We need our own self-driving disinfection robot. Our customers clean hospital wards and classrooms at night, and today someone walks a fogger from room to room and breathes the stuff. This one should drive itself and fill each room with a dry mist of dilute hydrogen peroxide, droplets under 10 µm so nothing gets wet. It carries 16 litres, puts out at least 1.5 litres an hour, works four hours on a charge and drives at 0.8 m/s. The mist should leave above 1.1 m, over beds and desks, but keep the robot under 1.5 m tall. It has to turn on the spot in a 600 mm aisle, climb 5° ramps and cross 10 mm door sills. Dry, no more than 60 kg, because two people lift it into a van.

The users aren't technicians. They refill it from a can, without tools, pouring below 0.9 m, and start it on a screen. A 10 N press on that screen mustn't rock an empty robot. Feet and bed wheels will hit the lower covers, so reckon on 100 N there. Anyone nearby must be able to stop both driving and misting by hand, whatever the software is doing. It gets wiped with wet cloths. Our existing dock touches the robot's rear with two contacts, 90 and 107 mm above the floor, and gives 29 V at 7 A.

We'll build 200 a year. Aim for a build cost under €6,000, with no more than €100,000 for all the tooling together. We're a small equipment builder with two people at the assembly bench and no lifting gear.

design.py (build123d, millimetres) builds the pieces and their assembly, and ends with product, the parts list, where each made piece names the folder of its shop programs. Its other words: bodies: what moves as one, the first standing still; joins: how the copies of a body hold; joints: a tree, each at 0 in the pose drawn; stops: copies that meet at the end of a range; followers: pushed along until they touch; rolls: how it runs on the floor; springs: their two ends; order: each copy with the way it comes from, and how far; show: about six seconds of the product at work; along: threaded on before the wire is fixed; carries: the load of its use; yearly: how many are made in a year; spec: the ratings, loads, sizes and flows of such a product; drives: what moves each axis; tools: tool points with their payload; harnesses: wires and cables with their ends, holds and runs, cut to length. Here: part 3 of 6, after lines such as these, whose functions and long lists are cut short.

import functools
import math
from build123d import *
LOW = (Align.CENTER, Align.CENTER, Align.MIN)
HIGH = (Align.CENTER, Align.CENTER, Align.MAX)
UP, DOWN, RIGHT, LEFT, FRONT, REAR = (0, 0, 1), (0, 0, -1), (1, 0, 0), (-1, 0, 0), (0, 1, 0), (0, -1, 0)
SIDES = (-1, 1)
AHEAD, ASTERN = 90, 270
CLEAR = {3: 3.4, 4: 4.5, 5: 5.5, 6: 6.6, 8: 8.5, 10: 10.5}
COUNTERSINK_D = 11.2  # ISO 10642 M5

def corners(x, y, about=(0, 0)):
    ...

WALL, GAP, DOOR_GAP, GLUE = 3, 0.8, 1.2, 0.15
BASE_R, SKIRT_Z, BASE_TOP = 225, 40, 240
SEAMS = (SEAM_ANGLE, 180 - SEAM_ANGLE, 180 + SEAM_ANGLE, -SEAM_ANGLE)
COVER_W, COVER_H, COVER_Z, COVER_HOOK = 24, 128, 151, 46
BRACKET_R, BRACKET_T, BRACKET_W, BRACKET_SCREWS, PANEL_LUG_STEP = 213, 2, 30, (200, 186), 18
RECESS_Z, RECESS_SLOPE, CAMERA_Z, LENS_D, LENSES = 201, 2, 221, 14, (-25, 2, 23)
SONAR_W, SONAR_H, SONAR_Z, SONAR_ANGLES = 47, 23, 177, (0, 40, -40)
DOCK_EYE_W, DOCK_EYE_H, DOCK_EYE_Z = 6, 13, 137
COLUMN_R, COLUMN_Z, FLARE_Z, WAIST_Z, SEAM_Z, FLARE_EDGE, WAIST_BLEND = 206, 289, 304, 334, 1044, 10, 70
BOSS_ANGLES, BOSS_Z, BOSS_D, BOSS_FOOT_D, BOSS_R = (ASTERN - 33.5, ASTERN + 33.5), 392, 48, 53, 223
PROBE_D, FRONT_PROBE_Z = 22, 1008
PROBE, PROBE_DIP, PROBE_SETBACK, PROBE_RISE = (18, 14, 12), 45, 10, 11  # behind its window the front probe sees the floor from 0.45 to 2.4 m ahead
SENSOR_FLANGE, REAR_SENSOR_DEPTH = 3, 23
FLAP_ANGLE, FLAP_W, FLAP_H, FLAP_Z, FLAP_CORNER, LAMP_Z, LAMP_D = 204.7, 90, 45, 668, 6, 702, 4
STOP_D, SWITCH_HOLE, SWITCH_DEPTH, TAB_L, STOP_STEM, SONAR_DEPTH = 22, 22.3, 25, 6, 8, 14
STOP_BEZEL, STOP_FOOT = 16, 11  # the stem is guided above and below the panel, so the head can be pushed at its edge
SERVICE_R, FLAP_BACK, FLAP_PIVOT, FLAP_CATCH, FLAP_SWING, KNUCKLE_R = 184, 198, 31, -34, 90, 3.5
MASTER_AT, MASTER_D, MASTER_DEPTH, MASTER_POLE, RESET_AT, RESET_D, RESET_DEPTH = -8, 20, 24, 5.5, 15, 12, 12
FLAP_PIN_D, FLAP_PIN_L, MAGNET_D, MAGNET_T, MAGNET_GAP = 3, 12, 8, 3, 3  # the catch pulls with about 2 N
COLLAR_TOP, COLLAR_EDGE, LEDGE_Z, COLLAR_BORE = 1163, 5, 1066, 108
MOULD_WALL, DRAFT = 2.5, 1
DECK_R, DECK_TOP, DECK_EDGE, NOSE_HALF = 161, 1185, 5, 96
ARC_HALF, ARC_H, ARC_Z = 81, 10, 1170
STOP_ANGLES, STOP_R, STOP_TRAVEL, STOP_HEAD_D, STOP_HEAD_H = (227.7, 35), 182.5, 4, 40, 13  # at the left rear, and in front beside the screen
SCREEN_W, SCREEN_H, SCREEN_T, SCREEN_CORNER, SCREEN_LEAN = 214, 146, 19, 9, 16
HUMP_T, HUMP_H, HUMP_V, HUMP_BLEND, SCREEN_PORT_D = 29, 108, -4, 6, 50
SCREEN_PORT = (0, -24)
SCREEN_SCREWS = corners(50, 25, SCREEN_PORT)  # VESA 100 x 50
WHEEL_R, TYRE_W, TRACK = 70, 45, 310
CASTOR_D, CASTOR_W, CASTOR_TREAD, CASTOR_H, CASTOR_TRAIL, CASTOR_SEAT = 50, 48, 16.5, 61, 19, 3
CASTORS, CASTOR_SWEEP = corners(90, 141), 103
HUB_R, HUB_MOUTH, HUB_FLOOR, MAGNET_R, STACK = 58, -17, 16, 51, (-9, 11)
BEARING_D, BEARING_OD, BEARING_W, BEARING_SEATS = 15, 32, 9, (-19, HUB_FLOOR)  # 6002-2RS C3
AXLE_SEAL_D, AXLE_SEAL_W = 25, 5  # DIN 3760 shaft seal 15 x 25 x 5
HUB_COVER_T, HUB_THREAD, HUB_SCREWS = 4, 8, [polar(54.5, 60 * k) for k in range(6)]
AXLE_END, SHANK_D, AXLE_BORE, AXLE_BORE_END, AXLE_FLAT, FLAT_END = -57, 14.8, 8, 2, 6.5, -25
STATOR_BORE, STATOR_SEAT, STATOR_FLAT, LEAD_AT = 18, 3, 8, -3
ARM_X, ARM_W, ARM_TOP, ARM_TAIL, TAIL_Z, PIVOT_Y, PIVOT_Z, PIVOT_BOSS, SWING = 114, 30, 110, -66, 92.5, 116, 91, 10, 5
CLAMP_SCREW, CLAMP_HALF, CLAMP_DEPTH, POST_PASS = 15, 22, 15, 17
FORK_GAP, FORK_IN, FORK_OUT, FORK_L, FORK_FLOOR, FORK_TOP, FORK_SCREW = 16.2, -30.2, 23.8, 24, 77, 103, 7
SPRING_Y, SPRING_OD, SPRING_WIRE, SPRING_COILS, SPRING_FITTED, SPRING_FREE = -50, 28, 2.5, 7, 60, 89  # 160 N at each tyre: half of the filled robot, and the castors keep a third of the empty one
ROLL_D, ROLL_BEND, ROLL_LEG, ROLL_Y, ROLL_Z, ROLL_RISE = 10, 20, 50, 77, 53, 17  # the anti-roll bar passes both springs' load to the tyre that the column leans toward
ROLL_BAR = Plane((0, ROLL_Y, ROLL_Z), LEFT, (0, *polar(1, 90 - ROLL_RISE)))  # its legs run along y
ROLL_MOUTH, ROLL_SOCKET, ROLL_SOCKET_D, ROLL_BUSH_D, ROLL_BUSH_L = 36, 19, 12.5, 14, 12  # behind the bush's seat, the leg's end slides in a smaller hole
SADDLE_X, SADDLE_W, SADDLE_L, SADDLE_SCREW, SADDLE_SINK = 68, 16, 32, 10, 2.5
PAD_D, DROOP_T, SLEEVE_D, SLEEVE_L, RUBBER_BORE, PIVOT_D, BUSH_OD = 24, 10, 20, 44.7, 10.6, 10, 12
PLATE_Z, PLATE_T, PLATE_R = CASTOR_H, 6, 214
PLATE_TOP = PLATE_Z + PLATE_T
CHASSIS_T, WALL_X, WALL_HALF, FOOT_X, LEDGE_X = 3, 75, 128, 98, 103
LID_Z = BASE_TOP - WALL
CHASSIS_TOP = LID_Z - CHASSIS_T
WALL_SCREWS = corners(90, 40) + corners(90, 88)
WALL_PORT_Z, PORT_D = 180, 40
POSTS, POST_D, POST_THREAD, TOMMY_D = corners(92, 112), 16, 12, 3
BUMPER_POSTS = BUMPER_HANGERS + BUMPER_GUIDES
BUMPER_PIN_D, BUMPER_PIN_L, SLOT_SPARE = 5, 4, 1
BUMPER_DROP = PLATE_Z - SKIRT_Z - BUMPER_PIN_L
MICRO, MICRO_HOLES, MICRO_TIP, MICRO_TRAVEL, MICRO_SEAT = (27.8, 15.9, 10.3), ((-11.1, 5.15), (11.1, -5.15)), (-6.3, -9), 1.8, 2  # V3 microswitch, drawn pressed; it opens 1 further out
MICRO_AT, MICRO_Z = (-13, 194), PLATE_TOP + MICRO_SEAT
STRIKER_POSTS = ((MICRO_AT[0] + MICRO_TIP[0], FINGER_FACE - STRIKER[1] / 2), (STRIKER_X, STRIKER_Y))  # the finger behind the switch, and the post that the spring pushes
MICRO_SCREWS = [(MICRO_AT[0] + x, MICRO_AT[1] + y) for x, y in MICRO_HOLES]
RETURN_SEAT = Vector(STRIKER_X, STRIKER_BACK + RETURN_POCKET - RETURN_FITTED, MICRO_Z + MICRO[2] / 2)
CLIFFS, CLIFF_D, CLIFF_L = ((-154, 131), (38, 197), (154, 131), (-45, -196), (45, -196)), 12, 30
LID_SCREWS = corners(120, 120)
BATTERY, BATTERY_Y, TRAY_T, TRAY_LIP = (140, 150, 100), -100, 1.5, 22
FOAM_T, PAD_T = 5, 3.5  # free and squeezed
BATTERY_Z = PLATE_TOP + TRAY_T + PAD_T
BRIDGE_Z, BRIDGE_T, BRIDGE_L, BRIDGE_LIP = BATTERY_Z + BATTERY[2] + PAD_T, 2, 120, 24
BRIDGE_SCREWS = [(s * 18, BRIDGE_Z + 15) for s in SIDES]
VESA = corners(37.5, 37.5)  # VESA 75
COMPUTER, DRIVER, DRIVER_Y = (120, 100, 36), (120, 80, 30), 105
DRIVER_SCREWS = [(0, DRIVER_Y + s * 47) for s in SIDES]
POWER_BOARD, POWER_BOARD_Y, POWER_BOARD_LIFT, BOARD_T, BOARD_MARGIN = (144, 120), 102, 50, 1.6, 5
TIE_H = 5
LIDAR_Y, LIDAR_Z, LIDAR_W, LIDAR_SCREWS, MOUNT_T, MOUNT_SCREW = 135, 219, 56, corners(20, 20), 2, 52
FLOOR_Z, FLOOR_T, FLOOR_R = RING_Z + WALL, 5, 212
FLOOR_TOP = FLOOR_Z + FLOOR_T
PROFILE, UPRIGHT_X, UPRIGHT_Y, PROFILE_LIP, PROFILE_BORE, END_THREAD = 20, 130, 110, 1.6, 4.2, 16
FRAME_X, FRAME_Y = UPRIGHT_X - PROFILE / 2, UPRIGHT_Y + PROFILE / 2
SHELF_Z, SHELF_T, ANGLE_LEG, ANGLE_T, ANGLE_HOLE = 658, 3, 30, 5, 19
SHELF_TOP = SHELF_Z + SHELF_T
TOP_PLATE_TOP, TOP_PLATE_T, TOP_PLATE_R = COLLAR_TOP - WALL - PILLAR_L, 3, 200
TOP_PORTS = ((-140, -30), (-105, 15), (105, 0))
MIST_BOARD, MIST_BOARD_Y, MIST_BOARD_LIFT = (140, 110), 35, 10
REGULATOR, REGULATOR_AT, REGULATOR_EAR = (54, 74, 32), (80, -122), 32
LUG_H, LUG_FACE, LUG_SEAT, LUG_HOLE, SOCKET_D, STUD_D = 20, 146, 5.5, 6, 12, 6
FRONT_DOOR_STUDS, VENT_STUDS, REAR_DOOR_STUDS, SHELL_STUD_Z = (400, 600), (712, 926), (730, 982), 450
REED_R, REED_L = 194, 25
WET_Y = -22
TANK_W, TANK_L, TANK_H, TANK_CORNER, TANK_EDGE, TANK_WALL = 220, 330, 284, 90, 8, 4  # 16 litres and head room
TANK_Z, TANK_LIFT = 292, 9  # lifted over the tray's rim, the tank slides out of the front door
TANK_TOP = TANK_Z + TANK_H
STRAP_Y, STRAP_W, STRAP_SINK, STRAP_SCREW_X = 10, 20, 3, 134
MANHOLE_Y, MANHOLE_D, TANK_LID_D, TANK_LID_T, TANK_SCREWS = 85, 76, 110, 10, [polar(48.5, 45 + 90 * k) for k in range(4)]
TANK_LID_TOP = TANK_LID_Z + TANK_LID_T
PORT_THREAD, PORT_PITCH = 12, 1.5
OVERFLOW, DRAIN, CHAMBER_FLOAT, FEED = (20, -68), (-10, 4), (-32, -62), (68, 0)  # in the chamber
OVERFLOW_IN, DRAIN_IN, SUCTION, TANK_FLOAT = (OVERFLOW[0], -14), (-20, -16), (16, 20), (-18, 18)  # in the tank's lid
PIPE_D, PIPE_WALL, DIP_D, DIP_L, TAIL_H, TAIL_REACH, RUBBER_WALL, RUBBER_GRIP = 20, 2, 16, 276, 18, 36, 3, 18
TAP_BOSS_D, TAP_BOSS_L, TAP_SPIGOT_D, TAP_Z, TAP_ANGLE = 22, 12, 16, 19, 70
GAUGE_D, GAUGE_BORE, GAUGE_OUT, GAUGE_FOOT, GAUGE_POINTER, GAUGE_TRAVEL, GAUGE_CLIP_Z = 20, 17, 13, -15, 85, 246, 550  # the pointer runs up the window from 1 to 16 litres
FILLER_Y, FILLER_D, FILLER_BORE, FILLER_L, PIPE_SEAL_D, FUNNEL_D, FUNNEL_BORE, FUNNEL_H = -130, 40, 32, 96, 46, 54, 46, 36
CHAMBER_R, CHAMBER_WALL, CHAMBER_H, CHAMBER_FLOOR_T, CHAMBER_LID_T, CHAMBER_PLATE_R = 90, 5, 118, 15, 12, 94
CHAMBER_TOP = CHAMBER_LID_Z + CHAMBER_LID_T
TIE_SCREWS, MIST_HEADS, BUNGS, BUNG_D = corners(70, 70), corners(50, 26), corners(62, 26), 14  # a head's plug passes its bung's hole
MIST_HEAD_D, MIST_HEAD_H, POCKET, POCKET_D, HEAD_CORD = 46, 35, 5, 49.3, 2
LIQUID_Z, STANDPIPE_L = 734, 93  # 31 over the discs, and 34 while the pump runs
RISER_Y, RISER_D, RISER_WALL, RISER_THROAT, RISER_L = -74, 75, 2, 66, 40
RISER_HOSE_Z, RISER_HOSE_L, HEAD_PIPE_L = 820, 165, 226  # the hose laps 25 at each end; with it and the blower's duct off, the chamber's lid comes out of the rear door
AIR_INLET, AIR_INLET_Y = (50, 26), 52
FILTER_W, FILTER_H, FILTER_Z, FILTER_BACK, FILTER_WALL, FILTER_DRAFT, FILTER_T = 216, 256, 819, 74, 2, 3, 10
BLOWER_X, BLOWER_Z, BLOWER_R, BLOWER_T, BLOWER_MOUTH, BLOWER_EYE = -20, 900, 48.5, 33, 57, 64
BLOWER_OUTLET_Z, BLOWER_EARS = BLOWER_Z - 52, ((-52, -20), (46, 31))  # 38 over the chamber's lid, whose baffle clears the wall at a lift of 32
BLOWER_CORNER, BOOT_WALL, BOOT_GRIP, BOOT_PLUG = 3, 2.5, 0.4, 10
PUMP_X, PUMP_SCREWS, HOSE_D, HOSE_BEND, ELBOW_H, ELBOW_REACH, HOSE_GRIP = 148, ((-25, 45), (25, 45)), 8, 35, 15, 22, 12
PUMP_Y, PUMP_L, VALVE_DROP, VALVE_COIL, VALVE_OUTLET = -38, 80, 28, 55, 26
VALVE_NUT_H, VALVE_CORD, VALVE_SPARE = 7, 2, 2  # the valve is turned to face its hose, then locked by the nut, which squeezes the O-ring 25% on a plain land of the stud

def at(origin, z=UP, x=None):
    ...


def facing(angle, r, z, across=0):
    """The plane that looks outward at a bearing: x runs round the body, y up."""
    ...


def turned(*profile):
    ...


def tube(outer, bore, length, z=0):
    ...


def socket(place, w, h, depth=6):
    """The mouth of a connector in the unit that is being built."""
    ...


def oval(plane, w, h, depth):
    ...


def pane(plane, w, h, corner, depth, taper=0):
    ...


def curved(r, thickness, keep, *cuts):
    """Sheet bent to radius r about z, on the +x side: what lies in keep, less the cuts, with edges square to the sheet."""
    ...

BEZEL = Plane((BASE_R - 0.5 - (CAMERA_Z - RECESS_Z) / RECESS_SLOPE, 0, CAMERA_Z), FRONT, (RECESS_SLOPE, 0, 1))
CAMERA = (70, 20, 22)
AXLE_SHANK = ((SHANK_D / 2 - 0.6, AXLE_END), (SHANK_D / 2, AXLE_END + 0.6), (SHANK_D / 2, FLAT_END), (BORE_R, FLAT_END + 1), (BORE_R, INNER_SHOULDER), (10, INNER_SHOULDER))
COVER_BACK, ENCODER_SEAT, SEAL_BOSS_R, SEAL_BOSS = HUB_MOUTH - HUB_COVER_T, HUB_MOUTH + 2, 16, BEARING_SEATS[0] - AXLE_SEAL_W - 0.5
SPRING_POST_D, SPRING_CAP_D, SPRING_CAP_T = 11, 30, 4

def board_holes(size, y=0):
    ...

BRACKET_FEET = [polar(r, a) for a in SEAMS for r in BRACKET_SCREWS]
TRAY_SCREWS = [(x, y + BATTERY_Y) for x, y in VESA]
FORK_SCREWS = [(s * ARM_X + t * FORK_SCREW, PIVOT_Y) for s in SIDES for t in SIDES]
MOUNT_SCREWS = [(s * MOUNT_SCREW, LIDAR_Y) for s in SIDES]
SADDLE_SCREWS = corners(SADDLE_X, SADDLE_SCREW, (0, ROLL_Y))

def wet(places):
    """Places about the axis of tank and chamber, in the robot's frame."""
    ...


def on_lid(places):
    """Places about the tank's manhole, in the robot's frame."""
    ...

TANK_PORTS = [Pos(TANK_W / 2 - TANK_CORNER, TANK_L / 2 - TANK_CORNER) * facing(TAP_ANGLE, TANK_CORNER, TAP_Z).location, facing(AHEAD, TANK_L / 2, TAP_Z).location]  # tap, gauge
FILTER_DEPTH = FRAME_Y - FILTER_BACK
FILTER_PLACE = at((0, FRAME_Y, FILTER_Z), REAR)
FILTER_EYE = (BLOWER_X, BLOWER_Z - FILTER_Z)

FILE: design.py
def duct_body(inset=0, past=0):
    """From a plug in the chamber's lid to a plug in the blower's mouth, both larger than their holes."""
    foot = ((0, WET_Y + AIR_INLET_Y), AIR_INLET, 6)
    mouth = ((0, FILTER_BACK - BLOWER_T / 2), (BLOWER_MOUTH - 4, BLOWER_T - 4), BLOWER_CORNER)
    stations = ((foot, CHAMBER_TOP - BOOT_PLUG - past), (foot, CHAMBER_TOP + BOOT_WALL), (mouth, BLOWER_OUTLET_Z - BOOT_WALL), (mouth, BLOWER_OUTLET_Z + BOOT_PLUG / 2 + past))
    with BuildPart() as body:
        for (centre, size, corner), z in stations:
            with BuildSketch(Plane((*centre, z))):
                RectangleRounded(*(side + 2 * (BOOT_GRIP - inset) for side in size), corner + BOOT_GRIP - inset)
        loft(ruled=True)
        if not inset:
            for (centre, size, corner), z in ((foot, CHAMBER_TOP), (mouth, BLOWER_OUTLET_Z - BOOT_WALL)):
                add(pane(Plane((*centre, z)), *(side + 8 for side in size), corner + 4, BOOT_WALL))
    return body.part


def make_blower_duct():  # a soft boot, captive between its flanges; it is squeezed by hand to take it out
    with BuildPart() as duct:
        add(duct_body())
        add(duct_body(BOOT_WALL, 1), mode=Mode.SUBTRACT)
    return duct.part


# Bought units, to their outside sizes


def make_tyre():
    with BuildPart() as tyre:
        Cylinder(WHEEL_R, TYRE_W)
        fillet(tyre.edges().filter_by(GeomType.CIRCLE), 9)
        Hole(HUB_R)
    return tyre.part


def make_stator():
    middle, stack = sum(STACK) / 2, STACK[1] - STACK[0]
    with BuildPart() as stator:
        with BuildSketch(Plane.XY.offset(STACK[0])):  # pole shoes
            Circle(MAGNET_R - 5.6)
            Circle(43, mode=Mode.SUBTRACT)
            with PolarLocations(44, 18, 10):
                Rectangle(6, 2.5, mode=Mode.SUBTRACT)
            with PolarLocations(36, 18):  # teeth
                Rectangle(16, 5)
        extrude(amount=stack)
        with Locations((0, 0, middle)), PolarLocations(37, 18):  # coils
            Box(10, 10, stack + 6)
        add(tube(60, 50, stack, STACK[0]))  # yoke
        with BuildSketch(Plane.XY.offset(STATOR_SEAT)):  # carrier, with a flat in its bore
            Circle(26)
            Circle(STATOR_BORE / 2, mode=Mode.SUBTRACT)
            with Locations((STATOR_FLAT + 2, 0)):
                Rectangle(4, 12)
        extrude(amount=10)
        add(tube(58, 43, 1.6, STACK[0] - 1.6))  # board with the Hall sensors and the encoder's reader
    return stator.part


def make_magnet_ring():
    with BuildPart() as ring:
        add(tube(2 * MAGNET_R - 0.06, 2 * MAGNET_R - 10, STACK[1] - STACK[0], STACK[0]))
        with PolarLocations(MAGNET_R - 5, 20):
            Box(5, 1.5, 60, mode=Mode.SUBTRACT)
    return ring.part


def make_encoder_ring():
    return turned((20.6, ENCODER_SEAT), (27, ENCODER_SEAT), (27, ENCODER_SEAT + 3.6), (20.03, ENCODER_SEAT + 3.6), (20.03, ENCODER_SEAT + 0.6))


def bearing_ring(outer, bore):
    with BuildPart() as ring:
        add(tube(outer, bore, BEARING_W))
        chamfer(ring.edges().filter_by(GeomType.CIRCLE), 0.3)
    return ring.part


def make_bearing_inner():
    return bearing_ring(20.4, BEARING_D)


def make_bearing_outer():
    return bearing_ring(BEARING_OD, 20.6)


def make_pivot_bush():
    return turned((5.02, -9), (5.5, -9), (BUSH_OD / 2 + 0.03, -8.2), (BUSH_OD / 2 + 0.03, 0), (9, 0), (9, 1), (5.02, 1))


def make_roll_bush():
    return turned((ROLL_D / 2, -ROLL_BUSH_L), (ROLL_BUSH_D / 2 - 0.5, -ROLL_BUSH_L), (ROLL_BUSH_D / 2 + 0.1, 1 - ROLL_BUSH_L), (ROLL_BUSH_D / 2 + 0.1, 0), (ROLL_D / 2 + 0.5, 0), (ROLL_D / 2, -1))


def make_axle_seal():
    r, lip = AXLE_SEAL_D / 2, BEARING_D / 2
    return turned((lip + 1, 0), (r, 0), (r, AXLE_SEAL_W - 0.5), (r - 0.4, AXLE_SEAL_W), (r - 1.2, AXLE_SEAL_W), (r - 1.2, 1.4), (lip + 2, 1.4), (lip + 2, 4.2), (lip + 0.7, 4.2), (lip, 3.4))


def make_lead_bush():
    return turned((3.2, -5), (AXLE_BORE / 2 - 0.03, -5), (AXLE_BORE / 2 - 0.03, 0), (4.75, 0), (4.75, 1), (3.7, 1), (3.2, 0.5))


def with_key(body, z, across, depth):
    with BuildPart() as screw:
        add(body)
        with BuildSketch(Plane.XY.offset(z)):
            RegularPolygon(across / 2, 6, major_radius=False)
        extrude(amount=-depth, mode=Mode.SUBTRACT)
    return screw.part


def make_pivot_screw():
    r = PIVOT_D / 2 - 0.015
    return with_key(turned((0, -13), (3.3, -13), (4, -12.3), (4, -2.8), (3.1, -2.8), (3.1, 0), (r, 0), (r, 40), (8, 40), (8, 47), (0, 47)), 47, 5, 4.2)


def hexagon(across, z, height):
    with BuildPart() as part:
        with BuildSketch(Plane.XY.offset(z)):
            RegularPolygon(across / 2, 6, major_radius=False)
        extrude(amount=height)
    return part.part


CASTOR_AXLE = at((CASTOR_TRAIL, 0, CASTOR_D / 2 - CASTOR_H), FRONT)


def make_castor_stem():
    with BuildPart() as stem:
        Cylinder(5, 20, align=LOW)
        add(hexagon(16, -CASTOR_SEAT, CASTOR_SEAT))
        Cylinder(4, CASTOR_SEAT + 22.2, align=HIGH)
    return stem.part


def make_castor_hood():
    web = CASTOR_W - 2 * CASTOR_TREAD
    with BuildPart() as hood:
        with BuildSketch(Plane.XZ):
            with Locations((CASTOR_TRAIL, CASTOR_D / 2 - CASTOR_H)):
                Circle(CASTOR_D / 2 + 3)
                Rectangle(3 * CASTOR_D, 3 * CASTOR_D, rotation=35, align=(Align.CENTER, Align.MAX), mode=Mode.SUBTRACT)
        extrude(amount=CASTOR_W / 2 - 0.5, both=True)
        with Locations((0, 0, -CASTOR_SEAT - 0.2)):
            Cylinder(web / 2 + 1.5, CASTOR_D / 2, align=HIGH)
        with Locations(CASTOR_AXLE):
            Cylinder(CASTOR_D * 0.3, web)
            with Locations(*[(0, 0, s * (CASTOR_W + web) / 4) for s in SIDES]):
                Cylinder(CASTOR_D / 2 + 1, CASTOR_TREAD, mode=Mode.SUBTRACT)
            Hole(3.1)
        Cylinder(4.1, CASTOR_SEAT + 22.2, align=HIGH, mode=Mode.SUBTRACT)
    return hood.part


def make_castor_wheels():
    inner, outer, r = CASTOR_W / 2 - CASTOR_TREAD + 0.3, CASTOR_W / 2, CASTOR_D / 2
    side = [(3, inner), (r, inner), (r, outer), (18, outer), (18, outer - 1.5), (6, outer - 1.5), (6, outer), (0, outer)]
    with BuildPart() as wheels:
        add(turned(*[(x, -z) for x, z in side[::-1]], *side))
        fillet(wheels.edges().filter_by(GeomType.CIRCLE).group_by(SortBy.RADIUS)[-1], 2.5)
    return wheels.part


BATTERY_SOCKET, CHARGE_SOCKET = (35, BATTERY[1] / 2, 62), (-5, BATTERY[1] / 2, 62)
FUSE, FUSE_SUNK, FUSE_GRIP = (19, 5, 12), 7, 0.06  # ISO 8820-3 blade fuse
FUSE_HOLDERS = [at(Vector(place) - (0, 0, 22), FRONT) for place in (BATTERY_SOCKET, CHARGE_SOCKET)]
COMPUTER_SOCKETS = {"net": (-42, 14, 13.5), "supply": (-14, 13, 6.2), "lidar": (12, 10.4, 5), "camera": (40, 12.5, 7)}  # x, width, height
MOTOR_SOCKET_X, DRIVER_SUPPLY_X, DRIVER_BUS_X, DRIVER_SOCKET_Z = 32, -38, 40, 17


def make_battery():
    with BuildPart() as battery:
        add(pane(Plane.XY, *BATTERY[:2], 6, BATTERY[2]))
        socket(at(BATTERY_SOCKET, FRONT), 16, 8.6, 2)
        socket(at(CHARGE_SOCKET, FRONT), 10.6, 5.6, 2)
        for holder in FUSE_HOLDERS:
            socket(holder, FUSE[0], FUSE[1] - FUSE_GRIP, FUSE_SUNK)
    return battery.part


def make_blade_fuse():
    return pane(Plane.XY.offset(-FUSE_SUNK), *FUSE[:2], 0.8, FUSE[2])


def make_computer():
    with BuildPart() as computer:
        add(pane(Plane.XY, *COMPUTER[:2], 5, COMPUTER[2]))
        with Locations((0, 0, COMPUTER[2])), GridLocations(9, 0, 12, 1):
            Box(5, COMPUTER[1], 6, align=HIGH, mode=Mode.SUBTRACT)
        with Locations(*VESA):
            Hole(2, 8)
        for x, w, h in COMPUTER_SOCKETS.values():
            socket(at((x, COMPUTER[1] / 2, COMPUTER[2] / 2), FRONT), w, h, 2)
    return computer.part


def make_motor_driver():
    with BuildPart() as driver:
        add(pane(Plane.XY, *DRIVER[:2], 3, DRIVER[2]))
        add(pane(Plane.XY, 24, DRIVER[1] + 28, 4, 3))
        with Locations((0, 0, DRIVER[2])), GridLocations(9, 0, 12, 1):
            Box(5, DRIVER[1], 4, align=HIGH, mode=Mode.SUBTRACT)
        with Locations(*[(x, y - DRIVER_Y) for x, y in DRIVER_SCREWS]):
            Hole(CLEAR[4] / 2)
        for s in SIDES:
            socket(at((s * MOTOR_SOCKET_X, -DRIVER[1] / 2, DRIVER_SOCKET_Z), REAR), 22.6, 10, 9)
        socket(at((DRIVER_SUPPLY_X, DRIVER[1] / 2, DRIVER_SOCKET_Z), FRONT), 16, 8.6, 2)
        socket(at((DRIVER_BUS_X, DRIVER[1] / 2, DRIVER_SOCKET_Z), FRONT), 10.4, 5)
    return driver.part


def make_mist_regulator():
    with BuildPart() as regulator:
        add(pane(Plane.XY, *REGULATOR[:2], 3, REGULATOR[2]))
        add(pane(Plane.XY, 2 * REGULATOR_EAR + 10, 20, 4, 3))
        with Locations((0, 0, REGULATOR[2])), GridLocations(8, 0, 6, 1):
            Box(5, REGULATOR[1], 8, align=HIGH, mode=Mode.SUBTRACT)
        with GridLocations(2 * REGULATOR_EAR, 0, 2, 1):
            Hole(CLEAR[4] / 2)
    return regulator.part


def panel_switch(d, depth, blades, tab_w, bezel=2):
    with BuildPart() as switch:
        Cylinder(d / 2 + 2, bezel, align=LOW)
        Cylinder(d / 2, depth, align=HIGH)
        with Locations(*[(x, y, -depth) for x, y in blades]):
            Box(0.8, tab_w, TAB_L, align=HIGH)
    return switch.part


def make_master_switch():
    with BuildPart() as switch:
        Cylinder(MASTER_D / 2, MASTER_DEPTH, align=HIGH)
        with Locations((0, MASTER_D / 2)):
            Box(3, 2, MASTER_DEPTH, align=HIGH, mode=Mode.SUBTRACT)
        Cylinder(MASTER_D / 2 + 2, 2, align=LOW)
        add(pane(Plane.XY, 5, 20, 2, 13))
        with Locations(*[(s * MASTER_POLE, 0, -MASTER_DEPTH) for s in SIDES]):  # terminal screws
            add(turned((0, 0), (0, -3.5), (3.5, -3.5), (3.5, -1), (2, -1), (2, 0)))
    return switch.part


def make_bump_switch():
    with BuildPart() as switch:
        add(pane(Plane.XY, *MICRO[:2], 1, MICRO[2]))
        with Locations(*MICRO_HOLES):
            Hole(1.55)
        with Locations(at((*MICRO_TIP, MICRO[2] / 2), REAR)):
            Hole(1.7, 6.4)
    return switch.part


def make_bump_plunger():
    with BuildPart() as plunger:
        with Locations(at((*MICRO_TIP, MICRO[2] / 2), REAR)):
            Cylinder(1.6, 6, align=HIGH)
        fillet(plunger.edges().group_by(Axis.Y)[0], 1)
    return plunger.part


def make_cliff_sensor():
    return turned((0, -1.5), (4.5, -1.5), (4.5, -2), (CLIFF_D / 2 + 2, -2), (CLIFF_D / 2 + 2, 0), (CLIFF_D / 2, 0), (CLIFF_D / 2, CLIFF_L), (0, CLIFF_L))


def make_reset_button():
    with BuildPart() as button:
        add(panel_switch(RESET_D, RESET_DEPTH, [(-3, 0), (3, 0)], 2.8))
        Cylinder(4.5, 5, align=LOW)
    return button.part


def make_stop_switch():
    with BuildPart() as switch:
        add(panel_switch(STOP_D, SWITCH_DEPTH, [(3.5 * k - 5.25, 0) for k in range(4)], 2.8, STOP_BEZEL))
        socket(at((0, 0, STOP_BEZEL)), STOP_STEM + 0.2, STOP_STEM + 0.2, STOP_BEZEL + STOP_FOOT + STOP_TRAVEL)
    return switch.part


def make_stop_plunger():  # the mushroom head and its stem
    head = STOP_BEZEL + STOP_TRAVEL + 1
    with BuildPart() as plunger:
        with Locations((0, 0, head)):
            Cylinder(STOP_HEAD_D / 2, STOP_HEAD_H, align=LOW)
        fillet(plunger.edges().group_by(Axis.Z)[-1], 5)
        with Locations((0, 0, -STOP_FOOT)):
            Box(STOP_STEM, STOP_STEM, head + STOP_FOOT + 1, align=LOW)
    return plunger.part


def make_lidar():
    with BuildPart() as lidar:
        add(pane(Plane.XY, LIDAR_W, LIDAR_W, 6, 22))
        Cylinder(25, 42, align=LOW)
        fillet(lidar.edges().sort_by(Axis.Z)[-1], 4)
        with Locations(*LIDAR_SCREWS):
            Hole(1.5, 6)
        socket(at((0, -LIDAR_W / 2, 6), REAR), 10.4, 5)
    return lidar.part


def make_depth_camera():
    with BuildPart() as camera:
        Box(*CAMERA, align=HIGH)
        with Locations(*[(u, 0) for u in LENSES]):
            Cylinder(LENS_D / 2 - 0.5, 2, align=LOW)
        with Locations(*[at((s * CAMERA[0] / 2, 0, -CAMERA[2] / 2), RIGHT) for s in SIDES]):
            Hole(1.5, 6)
        socket(at((-22, 0, -CAMERA[2]), DOWN), 12.5, 7, 7)
    return camera.part

def flange_depth(face_r, skin_r, width):
    """How far behind a sensor's face its flange meets the inside of the skin."""
    return face_r - math.sqrt((skin_r - WALL) ** 2 - (width / 2 + SENSOR_FLANGE) ** 2)


def make_sonar():
    with BuildPart() as sonar:
        add(oval(Plane.XY, SONAR_W - 0.8, SONAR_H - 0.1, -SONAR_DEPTH))
        add(oval(Plane.XY.offset(-flange_depth(BASE_R - 0.4, BASE_R, SONAR_W)), SONAR_W + 2 * SENSOR_FLANGE, SONAR_H + 2 * SENSOR_FLANGE, -2))
        socket(at((0, 0, -SONAR_DEPTH), DOWN), 10.4, 5)
    return sonar.part


def make_probe():
    with BuildPart() as probe:
        Box(*PROBE, align=HIGH)
        socket(at((0, 0, 0)), 7, 3.5, 0.3)  # the lenses
        socket(at((0, 0, -PROBE[2]), DOWN), 10.4, 5)
    return probe.part


def make_rear_sensor():
    with BuildPart() as sensor:
        Cylinder(PROBE_D / 2 - 0.05, REAR_SENSOR_DEPTH, align=HIGH)
        with Locations((0, 0, -flange_depth(BOSS_R, COLUMN_R, PROBE_D))):
            Cylinder(PROBE_D / 2 + SENSOR_FLANGE, 2, align=HIGH)
        socket(at((0, 0, -REAR_SENSOR_DEPTH), DOWN), 10.4, 5)
        with Locations((0, 0, -2)):
            Sphere(6.5)
    return sensor.part


def make_dock_receiver():
    with BuildPart() as receiver:
        add(oval(Plane.XY, DOCK_EYE_W - 0.3, DOCK_EYE_H - 0.3, WALL))
        Box(10, 20, 8, align=HIGH)
        socket(at((0, 0, -8), DOWN), 5, 8.4, 5)
    return receiver.part


def make_ring_lights():
    return tube(2 * FLOOR_R, 2 * FLOOR_R - 10, 12)


def make_deck_lights():
    return curved(DECK_R - WALL, 2, pane(facing(0, 100, ARC_Z), 2 * ARC_HALF - 16, 8, 1, 80))


def make_status_lamp():
    return turned((0, -8), (3, -8), (3, 0), (LAMP_D / 2 - 0.05, 0), (LAMP_D / 2 - 0.05, WALL), (1, WALL + 0.8), (0, WALL + 0.8))


DISPLAY_BACK = MOULD_WALL - HUMP_T
DISPLAY_SOCKETS = {"net": (11, 0, 14, 13.5), "supply": (-10, -8, 8, 6.2), "speaker": (-10, 9, 6.4, 5)}  # about the port: x, y, width, height


def make_display():
    with BuildPart() as display:
        add(pane(Plane.XY, SCREEN_W - 2 * MOULD_WALL - 1, SCREEN_H - 2 * MOULD_WALL - 1, 6, -6))
        with BuildSketch():
            Rectangle(SCREEN_W - 20, SCREEN_H - 22)
        extrude(amount=-0.3, mode=Mode.SUBTRACT)
        add(pane(Plane((0, HUMP_V, -6)), 170, HUMP_H - 8, 5, DISPLAY_BACK + 6))
        with Locations(*[(x, y, DISPLAY_BACK) for x, y in SCREEN_SCREWS]):
            Hole(2, 10)
        for x, y, w, h in DISPLAY_SOCKETS.values():
            socket(at((x, y + SCREEN_PORT[1], DISPLAY_BACK), DOWN), w, h, 2)
    return display.part


def make_speaker():
    return turned((0, -16), (12.5, -16), (12.5, -8), (19.5, -8), (25, -2), (25, 0), (22, 0), (8, -5), (0, -3))


def make_speaker_membrane():
    return pane(Plane.XY, 70, 66, 4, GLUE)


def make_reed_switch():
    with BuildPart() as switch:
        Box(14, 8, REED_L, align=LOW)
        Box(28, 8, 3, align=LOW)
    return switch.part


def make_door_magnet():
    return make_pin(MAGNET_D, MAGNET_T)


def make_stud_socket():
    return turned((STUD_D / 2 - 0.3, 0), (SOCKET_D / 2, 0), (SOCKET_D / 2, 9), (STUD_D / 2 + 0.7, 9), (STUD_D / 2 - 0.3, 8))


def make_grommet():
    r = PORT_D / 2
    return turned((r - 4, -5), (r + 3, -5), (r + 3, -3), (r, -3), (r, 0), (r + 3, 0), (r + 3, 2), (r - 4, 2))


def make_pipe_seal():
    r, seat = FILLER_D / 2 - 0.4, PIPE_SEAL_D / 2
    return turned((r, -TANK_WALL - 3), (seat - 0.5, -TANK_WALL - 3), (seat + 0.8, -TANK_WALL), (seat, -TANK_WALL), (seat, 0), (seat + 3, 0), (seat + 3, 2), (r + 2, 2), (r, 0))


def make_o_ring(bore, cord):
    with BuildPart() as ring:
        Torus((bore + cord) / 2, cord / 2)
    return ring.part


def make_tank_strap():
    top, side = TANK_TOP - STRAP_SINK - FLOOR_TOP, TANK_W / 2 + 10
    half = [(STRAP_SCREW_X + 9, 0), (STRAP_SCREW_X + 9, 2), (side + 1.5, 2), (side + 1.5, 30), (TANK_W / 2 + 1.7, top - 3), (TANK_W / 2 - 0.5, top + 1.5)]
    under = [(TANK_W / 2 - 1.4, top), (TANK_W / 2 + 0.2, top - 3.5), (side, 30), (side, 0)]
    with BuildPart() as strap:
        with BuildSketch(Plane.XZ):
            Polygon(*half, (0, top + 1.5), (0, top), *under, align=None)
            mirror(about=Plane.YZ)
            with Locations((60, top + 4.5)):  # cam buckle
                Rectangle(34, 8)
        extrude(amount=STRAP_W / 2, both=True)
        with GridLocations(2 * STRAP_SCREW_X, 0, 2, 1):
            Hole(CLEAR[5] / 2, 3)
    return strap.part


def make_drain_tap():
    with BuildPart() as tap:
        add(turned((0, -TAP_BOSS_L - TANK_WALL), (PORT_THREAD / 2, -TAP_BOSS_L - TANK_WALL), (PORT_THREAD / 2, 0), (10, 0), (10, 20), (5, 20), (5, 32), (0, 32)))
        with Locations((0, 13, 12)):
            Box(24, 8, 6)
    return tap.part


def make_level_gauge():
    """Its z runs out of the tank, and its y up."""
    r, top = GAUGE_D / 2, GAUGE_FOOT + GAUGE_POINTER + GAUGE_TRAVEL
    with BuildPart() as gauge:
        Cylinder(PORT_THREAD / 2, TAP_BOSS_L + TANK_WALL, align=HIGH)
        add(hexagon(16, 0, GAUGE_OUT - 5))
        with Locations(at((0, 0, GAUGE_OUT), FRONT)):
            add(turned((0, GAUGE_FOOT - 2), (r, GAUGE_FOOT - 2), (r, top + 2), (0, top + 2)))
            add(turned((0, GAUGE_FOOT), (GAUGE_BORE / 2, GAUGE_FOOT), (GAUGE_BORE / 2, top), (0, top)), mode=Mode.SUBTRACT)
        with Locations((0, 0, GAUGE_OUT)):
            Cylinder(3, 40, align=HIGH, mode=Mode.SUBTRACT)
    return gauge.part


def make_gauge_float():
    r = GAUGE_BORE / 2 - 0.5
    with BuildPart() as pointer:
        with Locations(at((0, GAUGE_FOOT, GAUGE_OUT), FRONT)):
            add(turned((0, 0), (r - 2, 0), (r, 2), (r, 30), (1, 34), (1, GAUGE_POINTER - 8), (r, GAUGE_POINTER - 6), (r, GAUGE_POINTER), (0, GAUGE_POINTER)))
    return pointer.part


def make_hose_tail():
    r = PIPE_D / 2
    with BuildPart() as tail:
        Cylinder(r, TANK_LID_T, align=HIGH)
        add(hexagon(24, 0, 4))
        Cylinder(r + 1, TAIL_H + r + 1, align=LOW)
        with Locations(at((0, 0, TAIL_H), REAR)):
            add(turned((0, 0), (r, 0), (r, TAIL_REACH - 2), (r - 1, TAIL_REACH), (0, TAIL_REACH)))
            Cylinder(r - PIPE_WALL, TAIL_REACH, align=LOW, mode=Mode.SUBTRACT)
        with Locations((0, 0, TAIL_H + r - 1)):
            Cylinder(r - PIPE_WALL - 0.5, 40, align=HIGH, mode=Mode.SUBTRACT)
    return tail.part


def make_hose_clip(bore):
    r = bore / 2 + RUBBER_WALL - 0.3  # drawn into the rubber
    with BuildPart() as clip:
        add(tube(2 * r + 1.4, 2 * r, 9, -4.5))
        with Locations(at((r + 4.4, 0, 0), REAR)):  # the worm
            Box(8, 9, 14)
            add(hexagon(7, 7, 5))
    return clip.part


def make_strainer():
    with BuildPart() as strainer:
        add(turned((0, -14), (11, -14), (11, 8), (DIP_D / 2, 8), (DIP_D / 2, 0), (6, 0), (6, -12), (0, -12)))
        with Locations((0, 0, -7)), PolarLocations(9, 8):
            Box(8, 2, 9, mode=Mode.SUBTRACT)
    return strainer.part


def make_tank_float():
    with BuildPart() as switch:
        Cylinder(PORT_THREAD / 2, TANK_LID_T + 2, align=LOW)
        add(hexagon(16, -4, 4))
        Cylinder(4, 285, align=HIGH)
        with Locations((0, 0, -38), (0, 0, -268)):
            Cylinder(11, 22)
    return switch.part


def make_chamber_float():
    with BuildPart() as switch:
        Cylinder(PORT_THREAD / 2, CHAMBER_FLOOR_T + 2, align=HIGH)
        add(hexagon(16, 0, 4))
        Cylinder(4, 66, align=LOW)
        with Locations((0, 0, 48)):
            Cylinder(11, 22)
    return switch.part


def make_mist_head():
    r = MIST_HEAD_D / 2
    with BuildPart() as head:
        Cylinder(r, MIST_HEAD_H, align=LOW)
        chamfer(head.edges().filter_by(GeomType.CIRCLE), 1)
        with Locations((-6, 0, MIST_HEAD_H)):  # the ceramic disc
            Hole(10, 3)
    return head.part


def tabs(z):
    """Two blades for 4.8 spade terminals on the unit that is being built."""
    with Locations((-6, 0, z), (6, 0, z)):
        Box(0.8, 4.8, TAB_L, align=LOW)


def make_drain_valve():
    with BuildPart() as valve:
        shoulder = -VALVE_NUT_H - VALVE_SPARE
        add(turned((0, -VALVE_DROP), (PIPE_D / 2, -VALVE_DROP), (PIPE_D / 2, shoulder), (PORT_THREAD / 2, shoulder), (PORT_THREAD / 2, 12), (0, 12)))
        with Locations((0, 0, -VALVE_DROP)):
            Box(28, 30, 30)
            with Locations(at((0, 0, 0), REAR)):
                Cylinder(13, VALVE_COIL, align=LOW)
                tabs(VALVE_COIL)
            with Locations(at((-VALVE_OUTLET, 0, 0), LEFT)):
                Cylinder(7, VALVE_OUTLET, align=HIGH)
                CounterBoreHole(3, HOSE_D / 2, HOSE_GRIP, VALVE_OUTLET)
            Cylinder(3.5, VALVE_DROP + 12, align=LOW, mode=Mode.SUBTRACT)
    return valve.part


def make_valve_nut():
    with BuildPart() as nut:
        add(make_nut(PORT_THREAD, 22, VALVE_NUT_H))
        Hole(PORT_THREAD / 2 + 1.3 * VALVE_CORD, 0.75 * VALVE_CORD)
    return nut.part


PUMP_PORTS = (-12, 58)


def make_pump():
    with BuildPart() as pump:
        with Locations((0, 0, 23)):
            Box(42, 30, 42)
            with Locations(at((0, 0, 0), FRONT)):
                Cylinder(18, PUMP_L, align=LOW)
                tabs(PUMP_L)
        with Locations((0, PUMP_SCREWS[0][1], 0)):
            Box(62, 40, 3, align=LOW)
            Box(20, 40, 10, align=LOW)
        with Locations(*PUMP_SCREWS):
            Hole(CLEAR[4] / 2)
        with Locations((0, 0, PUMP_PORTS[0])):
            Cylinder(7.5, PUMP_PORTS[1] - PUMP_PORTS[0], align=LOW)
        Hole(3)
        with Locations(*[(0, 0, z) for z in PUMP_PORTS]):
            Hole(HOSE_D / 2, HOSE_GRIP)
    return pump.part


def make_elbow():
    with BuildPart() as elbow:
        Cylinder(PORT_THREAD / 2, 8, align=HIGH)
        add(hexagon(15, 0, 5))
        Cylinder(7.4, ELBOW_H + 8, align=LOW)
        with Locations(at((0, 0, ELBOW_H), RIGHT)):
            Cylinder(7, ELBOW_REACH, align=LOW)
            Cylinder(3, ELBOW_REACH, align=LOW, mode=Mode.SUBTRACT)
        with Locations(at((ELBOW_REACH, 0, ELBOW_H), RIGHT)):
            Hole(HOSE_D / 2, HOSE_GRIP)
        with Locations((0, 0, ELBOW_H + 4)):
            Cylinder(3.5, 40, align=HIGH, mode=Mode.SUBTRACT)
    return elbow.part


def hose(*points, d=HOSE_D, wall=1, bend=HOSE_BEND):
    with BuildPart() as part:
        with BuildLine() as way:
            FilletPolyline(*points, radius=bend)
        with BuildSketch(Plane(points[0], z_dir=Vector(points[1]) - Vector(points[0]))):
            Circle(d / 2)
            Circle(d / 2 - wall, mode=Mode.SUBTRACT)
        sweep(path=way.wire())
    return part.part


HOSE_SEAT = ELBOW_REACH - HOSE_GRIP
TO_PUMP = (Vector(PUMP_X, PUMP_Y) - Vector(FEED)).normalized()
STANDPIPE_Z, TAIL_END = LIQUID_Z - STANDPIPE_L, MANHOLE_Y + OVERFLOW_IN[1] - TAIL_REACH


def make_suction_hose():
    y, z = MANHOLE_Y + SUCTION[1], TANK_LID_TOP + ELBOW_H
    return hose((PUMP_X, PUMP_Y, SHELF_TOP + PUMP_PORTS[0] + HOSE_GRIP), (PUMP_X, PUMP_Y, z), (PUMP_X, y, z), (SUCTION[0] + HOSE_SEAT, y, z))


def make_feed_hose():
    z = CHAMBER_TOP + ELBOW_H
    return hose((PUMP_X, PUMP_Y, SHELF_TOP + PUMP_PORTS[1] - HOSE_GRIP), (PUMP_X, PUMP_Y, z), Vector(*FEED, z) + TO_PUMP * HOSE_SEAT)


def make_drain_hose():
    valve, lid, turn = (DRAIN[1], SHELF_TOP - VALVE_DROP), (MANHOLE_Y + DRAIN_IN[1], TANK_LID_TOP + ELBOW_H), DRAIN_IN[0] - ELBOW_REACH - HOSE_BEND
    return hose((DRAIN[0] - VALVE_OUTLET + HOSE_GRIP, *valve), (turn, *valve), (turn, *lid), (DRAIN_IN[0] - HOSE_SEAT, *lid), bend=HOSE_BEND - 2)


def make_overflow_hose():
    z = TANK_LID_TOP + TAIL_H
    return hose((*OVERFLOW, STANDPIPE_Z + RUBBER_GRIP), (*OVERFLOW, z), (OVERFLOW[0], TAIL_END + RUBBER_GRIP, z), d=PIPE_D + 2 * RUBBER_WALL, wall=RUBBER_WALL, bend=STANDPIPE_Z - z)


def make_riser_hose():
    return tube(RISER_D + 2 * RUBBER_WALL, RISER_D, RISER_HOSE_L)


def make_blower():
    with BuildPart() as blower:
        for wall, mode in ((0, Mode.ADD), (2, Mode.SUBTRACT)):
            with BuildSketch(Plane.XY.offset(wall)):
                Circle(BLOWER_R - wall)
                with Locations((-BLOWER_X, 0)):
                    Rectangle(BLOWER_MOUTH - 2 * wall, BLOWER_Z - BLOWER_OUTLET_Z, align=(Align.CENTER, Align.MAX))
                if not wall:
                    with Locations(*BLOWER_EARS):
                        Circle(8.5)
            extrude(amount=BLOWER_T - 2 * wall, mode=mode)
        with BuildSketch(Plane((-BLOWER_X, BLOWER_OUTLET_Z - BLOWER_Z, BLOWER_T / 2), RIGHT, FRONT)):  # the mouth
            Rectangle(BLOWER_MOUTH, BLOWER_T)
            RectangleRounded(BLOWER_MOUTH - 4, BLOWER_T - 4, BLOWER_CORNER, mode=Mode.SUBTRACT)
        extrude(amount=BOOT_PLUG / 2)
        Hole(BLOWER_EYE / 2, 2)
        with Locations(*BLOWER_EARS):
            Hole(CLEAR[4] / 2)
        with Locations((0, 0, BLOWER_T)):  # the motor
            Cylinder(14, 20, align=HIGH)
    return blower.part


def make_impeller():
    with BuildPart() as impeller:
        add(turned((0, 11), (17, 11), (17, 28), (38, 28), (38, 30), (14.1, 30), (14.1, 12.9), (0, 12.9)))
        with Locations((0, 0, 5)), PolarLocations(34, 18):
            Box(7, 1, 24, rotation=(0, 0, 30), align=LOW)
    return impeller.part


def make_cable_bung():
    r = BUNG_D / 2
    return turned((2.4, -10), (r - 0.6, -10), (r + 0.3, -7), (r + 0.3, 0), (r + 2, 0), (r + 2, 5), (2.4, 5))


def make_tie_mount():
    with BuildPart() as mount:
        Box(19, 19, 1.5, align=LOW)
        Box(8, 8, TIE_H, align=LOW)
        with Locations((0, 0, 1.5)):
            Box(4.5, 8, 1.8, align=LOW, mode=Mode.SUBTRACT)
    return mount.part


# Fasteners

WASHER_T = 1.6
CLINCH = {4: (5.4, 7.9, 2), 6: (8.7, 11, 4)}  # shank, body, height


def shank(d, length):
    return (0, -length), (0.4 * d, -length), (d / 2, 0.1 * d - length), (d / 2, 0)


@functools.cache
def make_button_screw(d, length):
    r, h = {3: 2.85, 4: 3.8, 5: 4.75, 6: 5.25}[d], 0.55 * d
    return with_key(turned(*shank(d, length), (r, 0), (r, 0.15 * h), (0.8 * r, 0.6 * h), (0.48 * r, h), (0, h)), h, 0.6 * d, 0.6 * h)


@functools.cache
def make_cap_screw(d, length):
    r = {4: 3.5, 5: 4.25, 6: 5}[d]
    return with_key(turned(*shank(d, length), (r, 0), (r, 0.9 * d), (0.9 * r, d), (0, d)), d, d - 1, 0.55 * d)


def make_countersunk_screw():
    return with_key(turned(*shank(5, 16)[:3], (2.5, 2.5 - COUNTERSINK_D / 2), (COUNTERSINK_D / 2, 0), (0, 0)), 0, 3, 2)


def make_bumper_screw():
    r, top = BUMPER_PIN_D / 2, BUMPER_PIN_L + 2
    return with_key(turned(*shank(4, 6), (r, 0), (r, BUMPER_PIN_L), (2 * r, BUMPER_PIN_L), (2 * r, top - 0.4), (2 * r - 0.4, top), (0, top)), top, 2.5, 1.8)


def make_pin(d, length):
    with BuildPart() as pin:
        Cylinder(d / 2, length, align=LOW)
        chamfer(pin.edges().filter_by(GeomType.CIRCLE), 0.2)
    return pin.part


def make_tie_rod():
    return turned(*shank(6, 170), (0, 0))


def make_hammer_nut():
    with BuildPart() as nut:
        Box(5.8, 12, 3.1, align=HIGH)
        Cylinder(5, 10, mode=Mode.INTERSECT)
        Cone(4, 7.1, 3.1, align=HIGH, mode=Mode.INTERSECT)
        Cylinder(2.85, 1.3, align=LOW)
        Hole(2.5)
        add(tube(5.7, 5.2, 1.3, -4.4))  # its spring bears on the slot's floor and keeps it at its height
    return nut.part


def make_tapping_screw():
    return turned((0, -13), (0.35, -13), (1.75, -10.2), (1.75, 0), (3.3, 0), (3.3, 1.7), (2.2, 2.9), (0, 2.9))


def make_nut(d, across, height):
    with BuildPart() as nut:
        add(hexagon(across, 0, height))
        Hole(d / 2)
    return nut.part


def make_lock_nut(d, across, height, collar):
    with BuildPart() as nut:
        add(make_nut(d, across, height))
        add(turned((d / 2, height), (0.47 * across, height), (0.4 * across, height + collar), (d / 2, height + collar)))
    return nut.part


def make_washer(bore, outer, thickness):
    return tube(outer, bore, thickness)


def make_clinch_nut(d):
    neck, body, height = CLINCH[d]
    return turned((d / 2, -0.9), (neck / 2, -0.9), (neck / 2, 0), (body / 2, 0), (body / 2, height), (d / 2, height))


def make_insert(d, length):
    return tube(d + 1, d, length, -length)


def make_weld_stud():
    return turned((0, 0), (2.75, 0), (2.75, 0.8), (2, 0.8), (2, 16), (0, 16))


def make_standoff(d, across, length, stud):
    with BuildPart() as standoff:
        add(hexagon(across, 0, length))
        Cylinder(d / 2, stud, align=HIGH)
        with Locations((0, 0, length)):
            Hole(d / 2, 2 * d)
    return standoff.part


# Where the copies stand

HOME = [Location()]


def level(places, z, way=UP):
    return [at((x, y, z), way) for x, y in places]


def about(*bearings, z=0):
    return [Location((0, 0, z), (0, 0, a)) for a in bearings]


def lugs(way, heights):
    """A pair at each height, on the front (1) or rear (-1) uprights."""
    turns = ((0, 180, 0), (0, 0, 0)) if way > 0 else ((0, 0, 180), (180, 0, 0))
    return [Location((0, 0, z), turn) for z in heights for turn in turns]


def on_lugs(places, y, way=FRONT):
    return [place * at((UPRIGHT_X, y, 0), way, UP) for place in places]


def panel_lug(seam, side, step):
    return Location((0, 0, COVER_Z + step * PANEL_LUG_STEP), (0, 0, SEAMS[seam])) * Rot(90 - 90 * side, 0, 0)


MOTORS = [at((s * TRACK / 2, 0, WHEEL_R), (s, 0, 0), UP) for s in SIDES]
BEARINGS = [motor * Pos(0, 0, z) for motor in MOTORS for z in BEARING_SEATS]
SWIVELS = [Location((x, y, CASTOR_H), (0, 0, math.copysign(90, y))) for x, y in CASTORS]
SPRINGS = [(s * ARM_X, SPRING_Y) for s in SIDES]
SPRING_TOP = ARM_TOP + SPRING_FITTED
CAMERA_PLACE = Rot(0, 0, AHEAD) * BEZEL.offset(-WALL).location
DOOR_LUGS = lugs(1, FRONT_DOOR_STUDS + VENT_STUDS) + lugs(-1, REAR_DOOR_STUDS)
SHELL_LUGS = DOOR_LUGS + lugs(-1, [SHELL_STUD_Z])  # the last two stay on the frame, and take studs on the rear shell
ANGLES = [at((x, y, SHELF_Z), (0, -x, 0), (-x, 0, 0)) for x, y in corners(FRAME_X, UPRIGHT_Y)]
STOP_PLACES = [Rot(0, 0, a - 90) * Pos(0, STOP_R, COLLAR_TOP) for a in STOP_ANGLES]
FLAP_PLACE = about(FLAP_ANGLE, z=FLAP_Z)[0]
RESET_PLACE, MASTER_PLACE = (facing(FLAP_ANGLE, SERVICE_R, FLAP_Z, across).location for across in (RESET_AT, MASTER_AT))
BLOWER_PLACE = FILTER_PLACE * Pos(*FILTER_EYE, FILTER_DEPTH)
MIDDLE, FILLER, MANHOLE = wet([(0, 0)]), wet([(0, FILLER_Y)]), on_lid([(0, 0)])
FUNNEL_TOP = SHELF_TOP + FUNNEL_H
TAP_BOSSES = [Pos(0, WET_Y, TANK_Z) * port for port in TANK_PORTS]
POWER_BOARD_Z, MIST_BOARD_Z = PLATE_TOP + POWER_BOARD_LIFT, TOP_PLATE_TOP + MIST_BOARD_LIFT

PLACES = {
    "Base plate": [Pos(0, 0, PLATE_Z)],
    "Castor stem": SWIVELS,
    "Castor hood": SWIVELS,
    "Castor wheels": [place * CASTOR_AXLE for place in SWIVELS],
    "Castor nut": level(CASTORS, PLATE_TOP),
    **dict.fromkeys(["Axle", "Stator", "Magnet ring", "Encoder ring", "Hub", "Hub cover", "Tyre"], MOTORS),
    "Lead bush": [motor * place for motor in MOTORS for place in (at((AXLE_SHANK[-1][0], 0, LEAD_AT), RIGHT), at((0, 0, AXLE_END), DOWN))],
    "Bearing inner ring": BEARINGS,
    "Bearing outer ring": BEARINGS,
    "Axle seal": [motor * Pos(0, 0, SEAL_BOSS) for motor in MOTORS],
    "Hub screw": [motor * place for motor in MOTORS for place in level(HUB_SCREWS, COVER_BACK, DOWN)],
    "Swing arm": [Pos(s * ARM_X, 0) for s in SIDES],
    "Axle clamp": [Pos(s * ARM_X, 0, WHEEL_R) for s in SIDES],
    "Clamp screw": level(sorted(corners(ARM_X, CLAMP_SCREW)), ARM_TOP),
    "Pivot bush": [at((s * ARM_X + t * ARM_W / 2, PIVOT_Y, PIVOT_Z), (t, 0, 0)) for s in SIDES for t in SIDES],
    "Pivot fork": [at((s * ARM_X, PIVOT_Y, 0), UP, (s, 0, 0)) for s in SIDES],
    "Pivot screw": [at((s * (ARM_X - FORK_GAP), PIVOT_Y, PIVOT_Z), (s, 0, 0)) for s in SIDES],
    "Fork screw": level(FORK_SCREWS, PLATE_Z, DOWN),
    "Spring post": level(SPRINGS, PLATE_TOP),
    "Spring post nut": level(SPRINGS, PLATE_Z, DOWN),
    "Droop pad": level(SPRINGS, PLATE_TOP),
    "Bump sleeve": level(SPRINGS, SPRING_TOP - SLEEVE_L),
    "Spring": level(SPRINGS, ARM_TOP),
    "Spring cap": level(SPRINGS, SPRING_TOP),
    "Spring cap screw": level(SPRINGS, SPRING_TOP + SPRING_CAP_T),
    "Roll bar": [ROLL_BAR.location],
    "Roll bar bush": [ROLL_BAR.location * at((-s * ARM_X, ROLL_MOUTH, 0), REAR) for s in SIDES],
    "Roll bar saddle": [at((s * SADDLE_X, ROLL_Y, ROLL_Z), way) for way in (UP, DOWN) for s in SIDES],
    "Saddle screw": level(SADDLE_SCREWS, 2 * ROLL_Z - PLATE_Z + SADDLE_SINK, DOWN),
    "Chassis wall": about(180, 0),
    "Wall screw": level(WALL_SCREWS, PLATE_Z, DOWN),
    "Foot nut": level(WALL_SCREWS, PLATE_TOP + CHASSIS_T),
    "Wall nut": level(sorted(POSTS), CHASSIS_TOP - CHASSIS_T, DOWN),
    "Grommet": [at((s * (WALL_X + CHASSIS_T), 0, WALL_PORT_Z), (s, 0, 0)) for s in SIDES] + level(TOP_PORTS, TOP_PLATE_TOP),
    "Battery tray": [Pos(0, BATTERY_Y, PLATE_TOP)],
    "Tray screw": level(TRAY_SCREWS, PLATE_TOP + TRAY_T),
    "Battery pad": [Pos(0, BATTERY_Y, z) for z in (PLATE_TOP + TRAY_T, BRIDGE_Z - FOAM_T)],
    "Battery": [Pos(0, BATTERY_Y, BATTERY_Z)],
    **{fuse: [Pos(0, BATTERY_Y, BATTERY_Z) * holder] for fuse, holder in zip(("Main fuse", "Charge fuse"), FUSE_HOLDERS)},
    "Battery bridge": [Pos(0, BATTERY_Y, BRIDGE_Z)],
    "Bridge nut": [at((s * (WALL_X - BRIDGE_T), BATTERY_Y + y, z), (-s, 0, 0)) for s in SIDES for y, z in BRIDGE_SCREWS],
    "Bridge screw": [at((s * (WALL_X + CHASSIS_T), BATTERY_Y + y, z), (s, 0, 0)) for s in SIDES for y, z in BRIDGE_SCREWS],
    "Computer": [Pos(0, BATTERY_Y, BRIDGE_Z + BRIDGE_T)],
    "Computer screw": level(TRAY_SCREWS, BRIDGE_Z, DOWN),
    "Motor driver": [Pos(0, DRIVER_Y, PLATE_TOP)],
    "Driver screw": level(DRIVER_SCREWS, PLATE_TOP + 3),
    "Master switch": [MASTER_PLACE],
    "Master switch nut": [MASTER_PLACE * at((0, 0, -2), DOWN)],
    "Long standoff": level(board_holes(POWER_BOARD, POWER_BOARD_Y), PLATE_TOP),
    "Power board": [Pos(0, POWER_BOARD_Y, POWER_BOARD_Z)],
    "Board screw": level(board_holes(POWER_BOARD, POWER_BOARD_Y), POWER_BOARD_Z + BOARD_T) + level(board_holes(MIST_BOARD, MIST_BOARD_Y), MIST_BOARD_Z + BOARD_T),
    "Chassis deck": [Pos(0, 0, CHASSIS_TOP)],
    "Lidar mount": [Pos(0, LIDAR_Y)],
    "Lidar": [Pos(0, LIDAR_Y, LIDAR_Z)],
    "Lidar screw": level([(x, y + LIDAR_Y) for x, y in LIDAR_SCREWS], LIDAR_Z - MOUNT_T, DOWN),
    "Mount screw": level(MOUNT_SCREWS, CHASSIS_TOP - MOUNT_T, DOWN),
    "Slot post": level(POSTS, LID_Z),
    "Base lid": [Pos(0, 0, LID_Z)],
    "Lidar seal": [Pos(0, LIDAR_Y, LID_Z)],
    "Lid screw": level(LID_SCREWS, BASE_TOP),
    "Seam bracket": about(*SEAMS),
    "Bracket nut": [facing(a, BRACKET_R - BRACKET_T, COVER_Z + s * PANEL_LUG_STEP).location * Rot(180, 0, 0) for a in SEAMS for s in SIDES],
    "Bracket screw": level(BRACKET_FEET, PLATE_TOP + BRACKET_T),
    "Bumper standoff": level(BUMPER_POSTS, PLATE_Z, DOWN),
    "Bumper": HOME,
    "Bumper screw": level(BUMPER_POSTS, PLATE_Z - BUMPER_DROP, DOWN),
    **dict.fromkeys(["Bumper striker", "Switch seat"], HOME),
    "Striker screw": level(STRIKER_POSTS, SKIRT_Z, DOWN),
    "Bumper spring": [at(RETURN_SEAT, FRONT)],
    **dict.fromkeys(["Bump switch", "Bump plunger"], level([MICRO_AT], MICRO_Z)),
    "Bump switch screw": level(MICRO_SCREWS, MICRO_Z + MICRO[2]),
    "Cliff sensor": level(CLIFFS, PLATE_Z),
    "Cliff sensor nut": level(CLIFFS, PLATE_TOP),
    "Front panel": about(AHEAD),
    "Rear panel": about(ASTERN),
    "Side panel": about(180, 0),
    "Panel lug": [panel_lug(*place) for place in ((0, 1, 1), (1, -1, 1), (2, 1, 1), (3, -1, 1), (1, 1, -1), (2, -1, -1), (3, 1, -1), (0, -1, -1))],

    "Panel screw": [facing(a, BRACKET_R + 2.5, COVER_Z + s * PANEL_LUG_STEP).location for a in SEAMS for s in SIDES],
    "Seam cover": about(*SEAMS, z=COVER_Z),
    "Camera bezel": about(AHEAD),
    "Depth camera": [CAMERA_PLACE],
    "Camera screw": [CAMERA_PLACE * at((s * (CAMERA[0] / 2 + WALL), 0, -CAMERA[2] / 2), (s, 0, 0)) for s in SIDES],
    "Front sonar": [facing(AHEAD, BASE_R - 0.4, SONAR_Z).location],
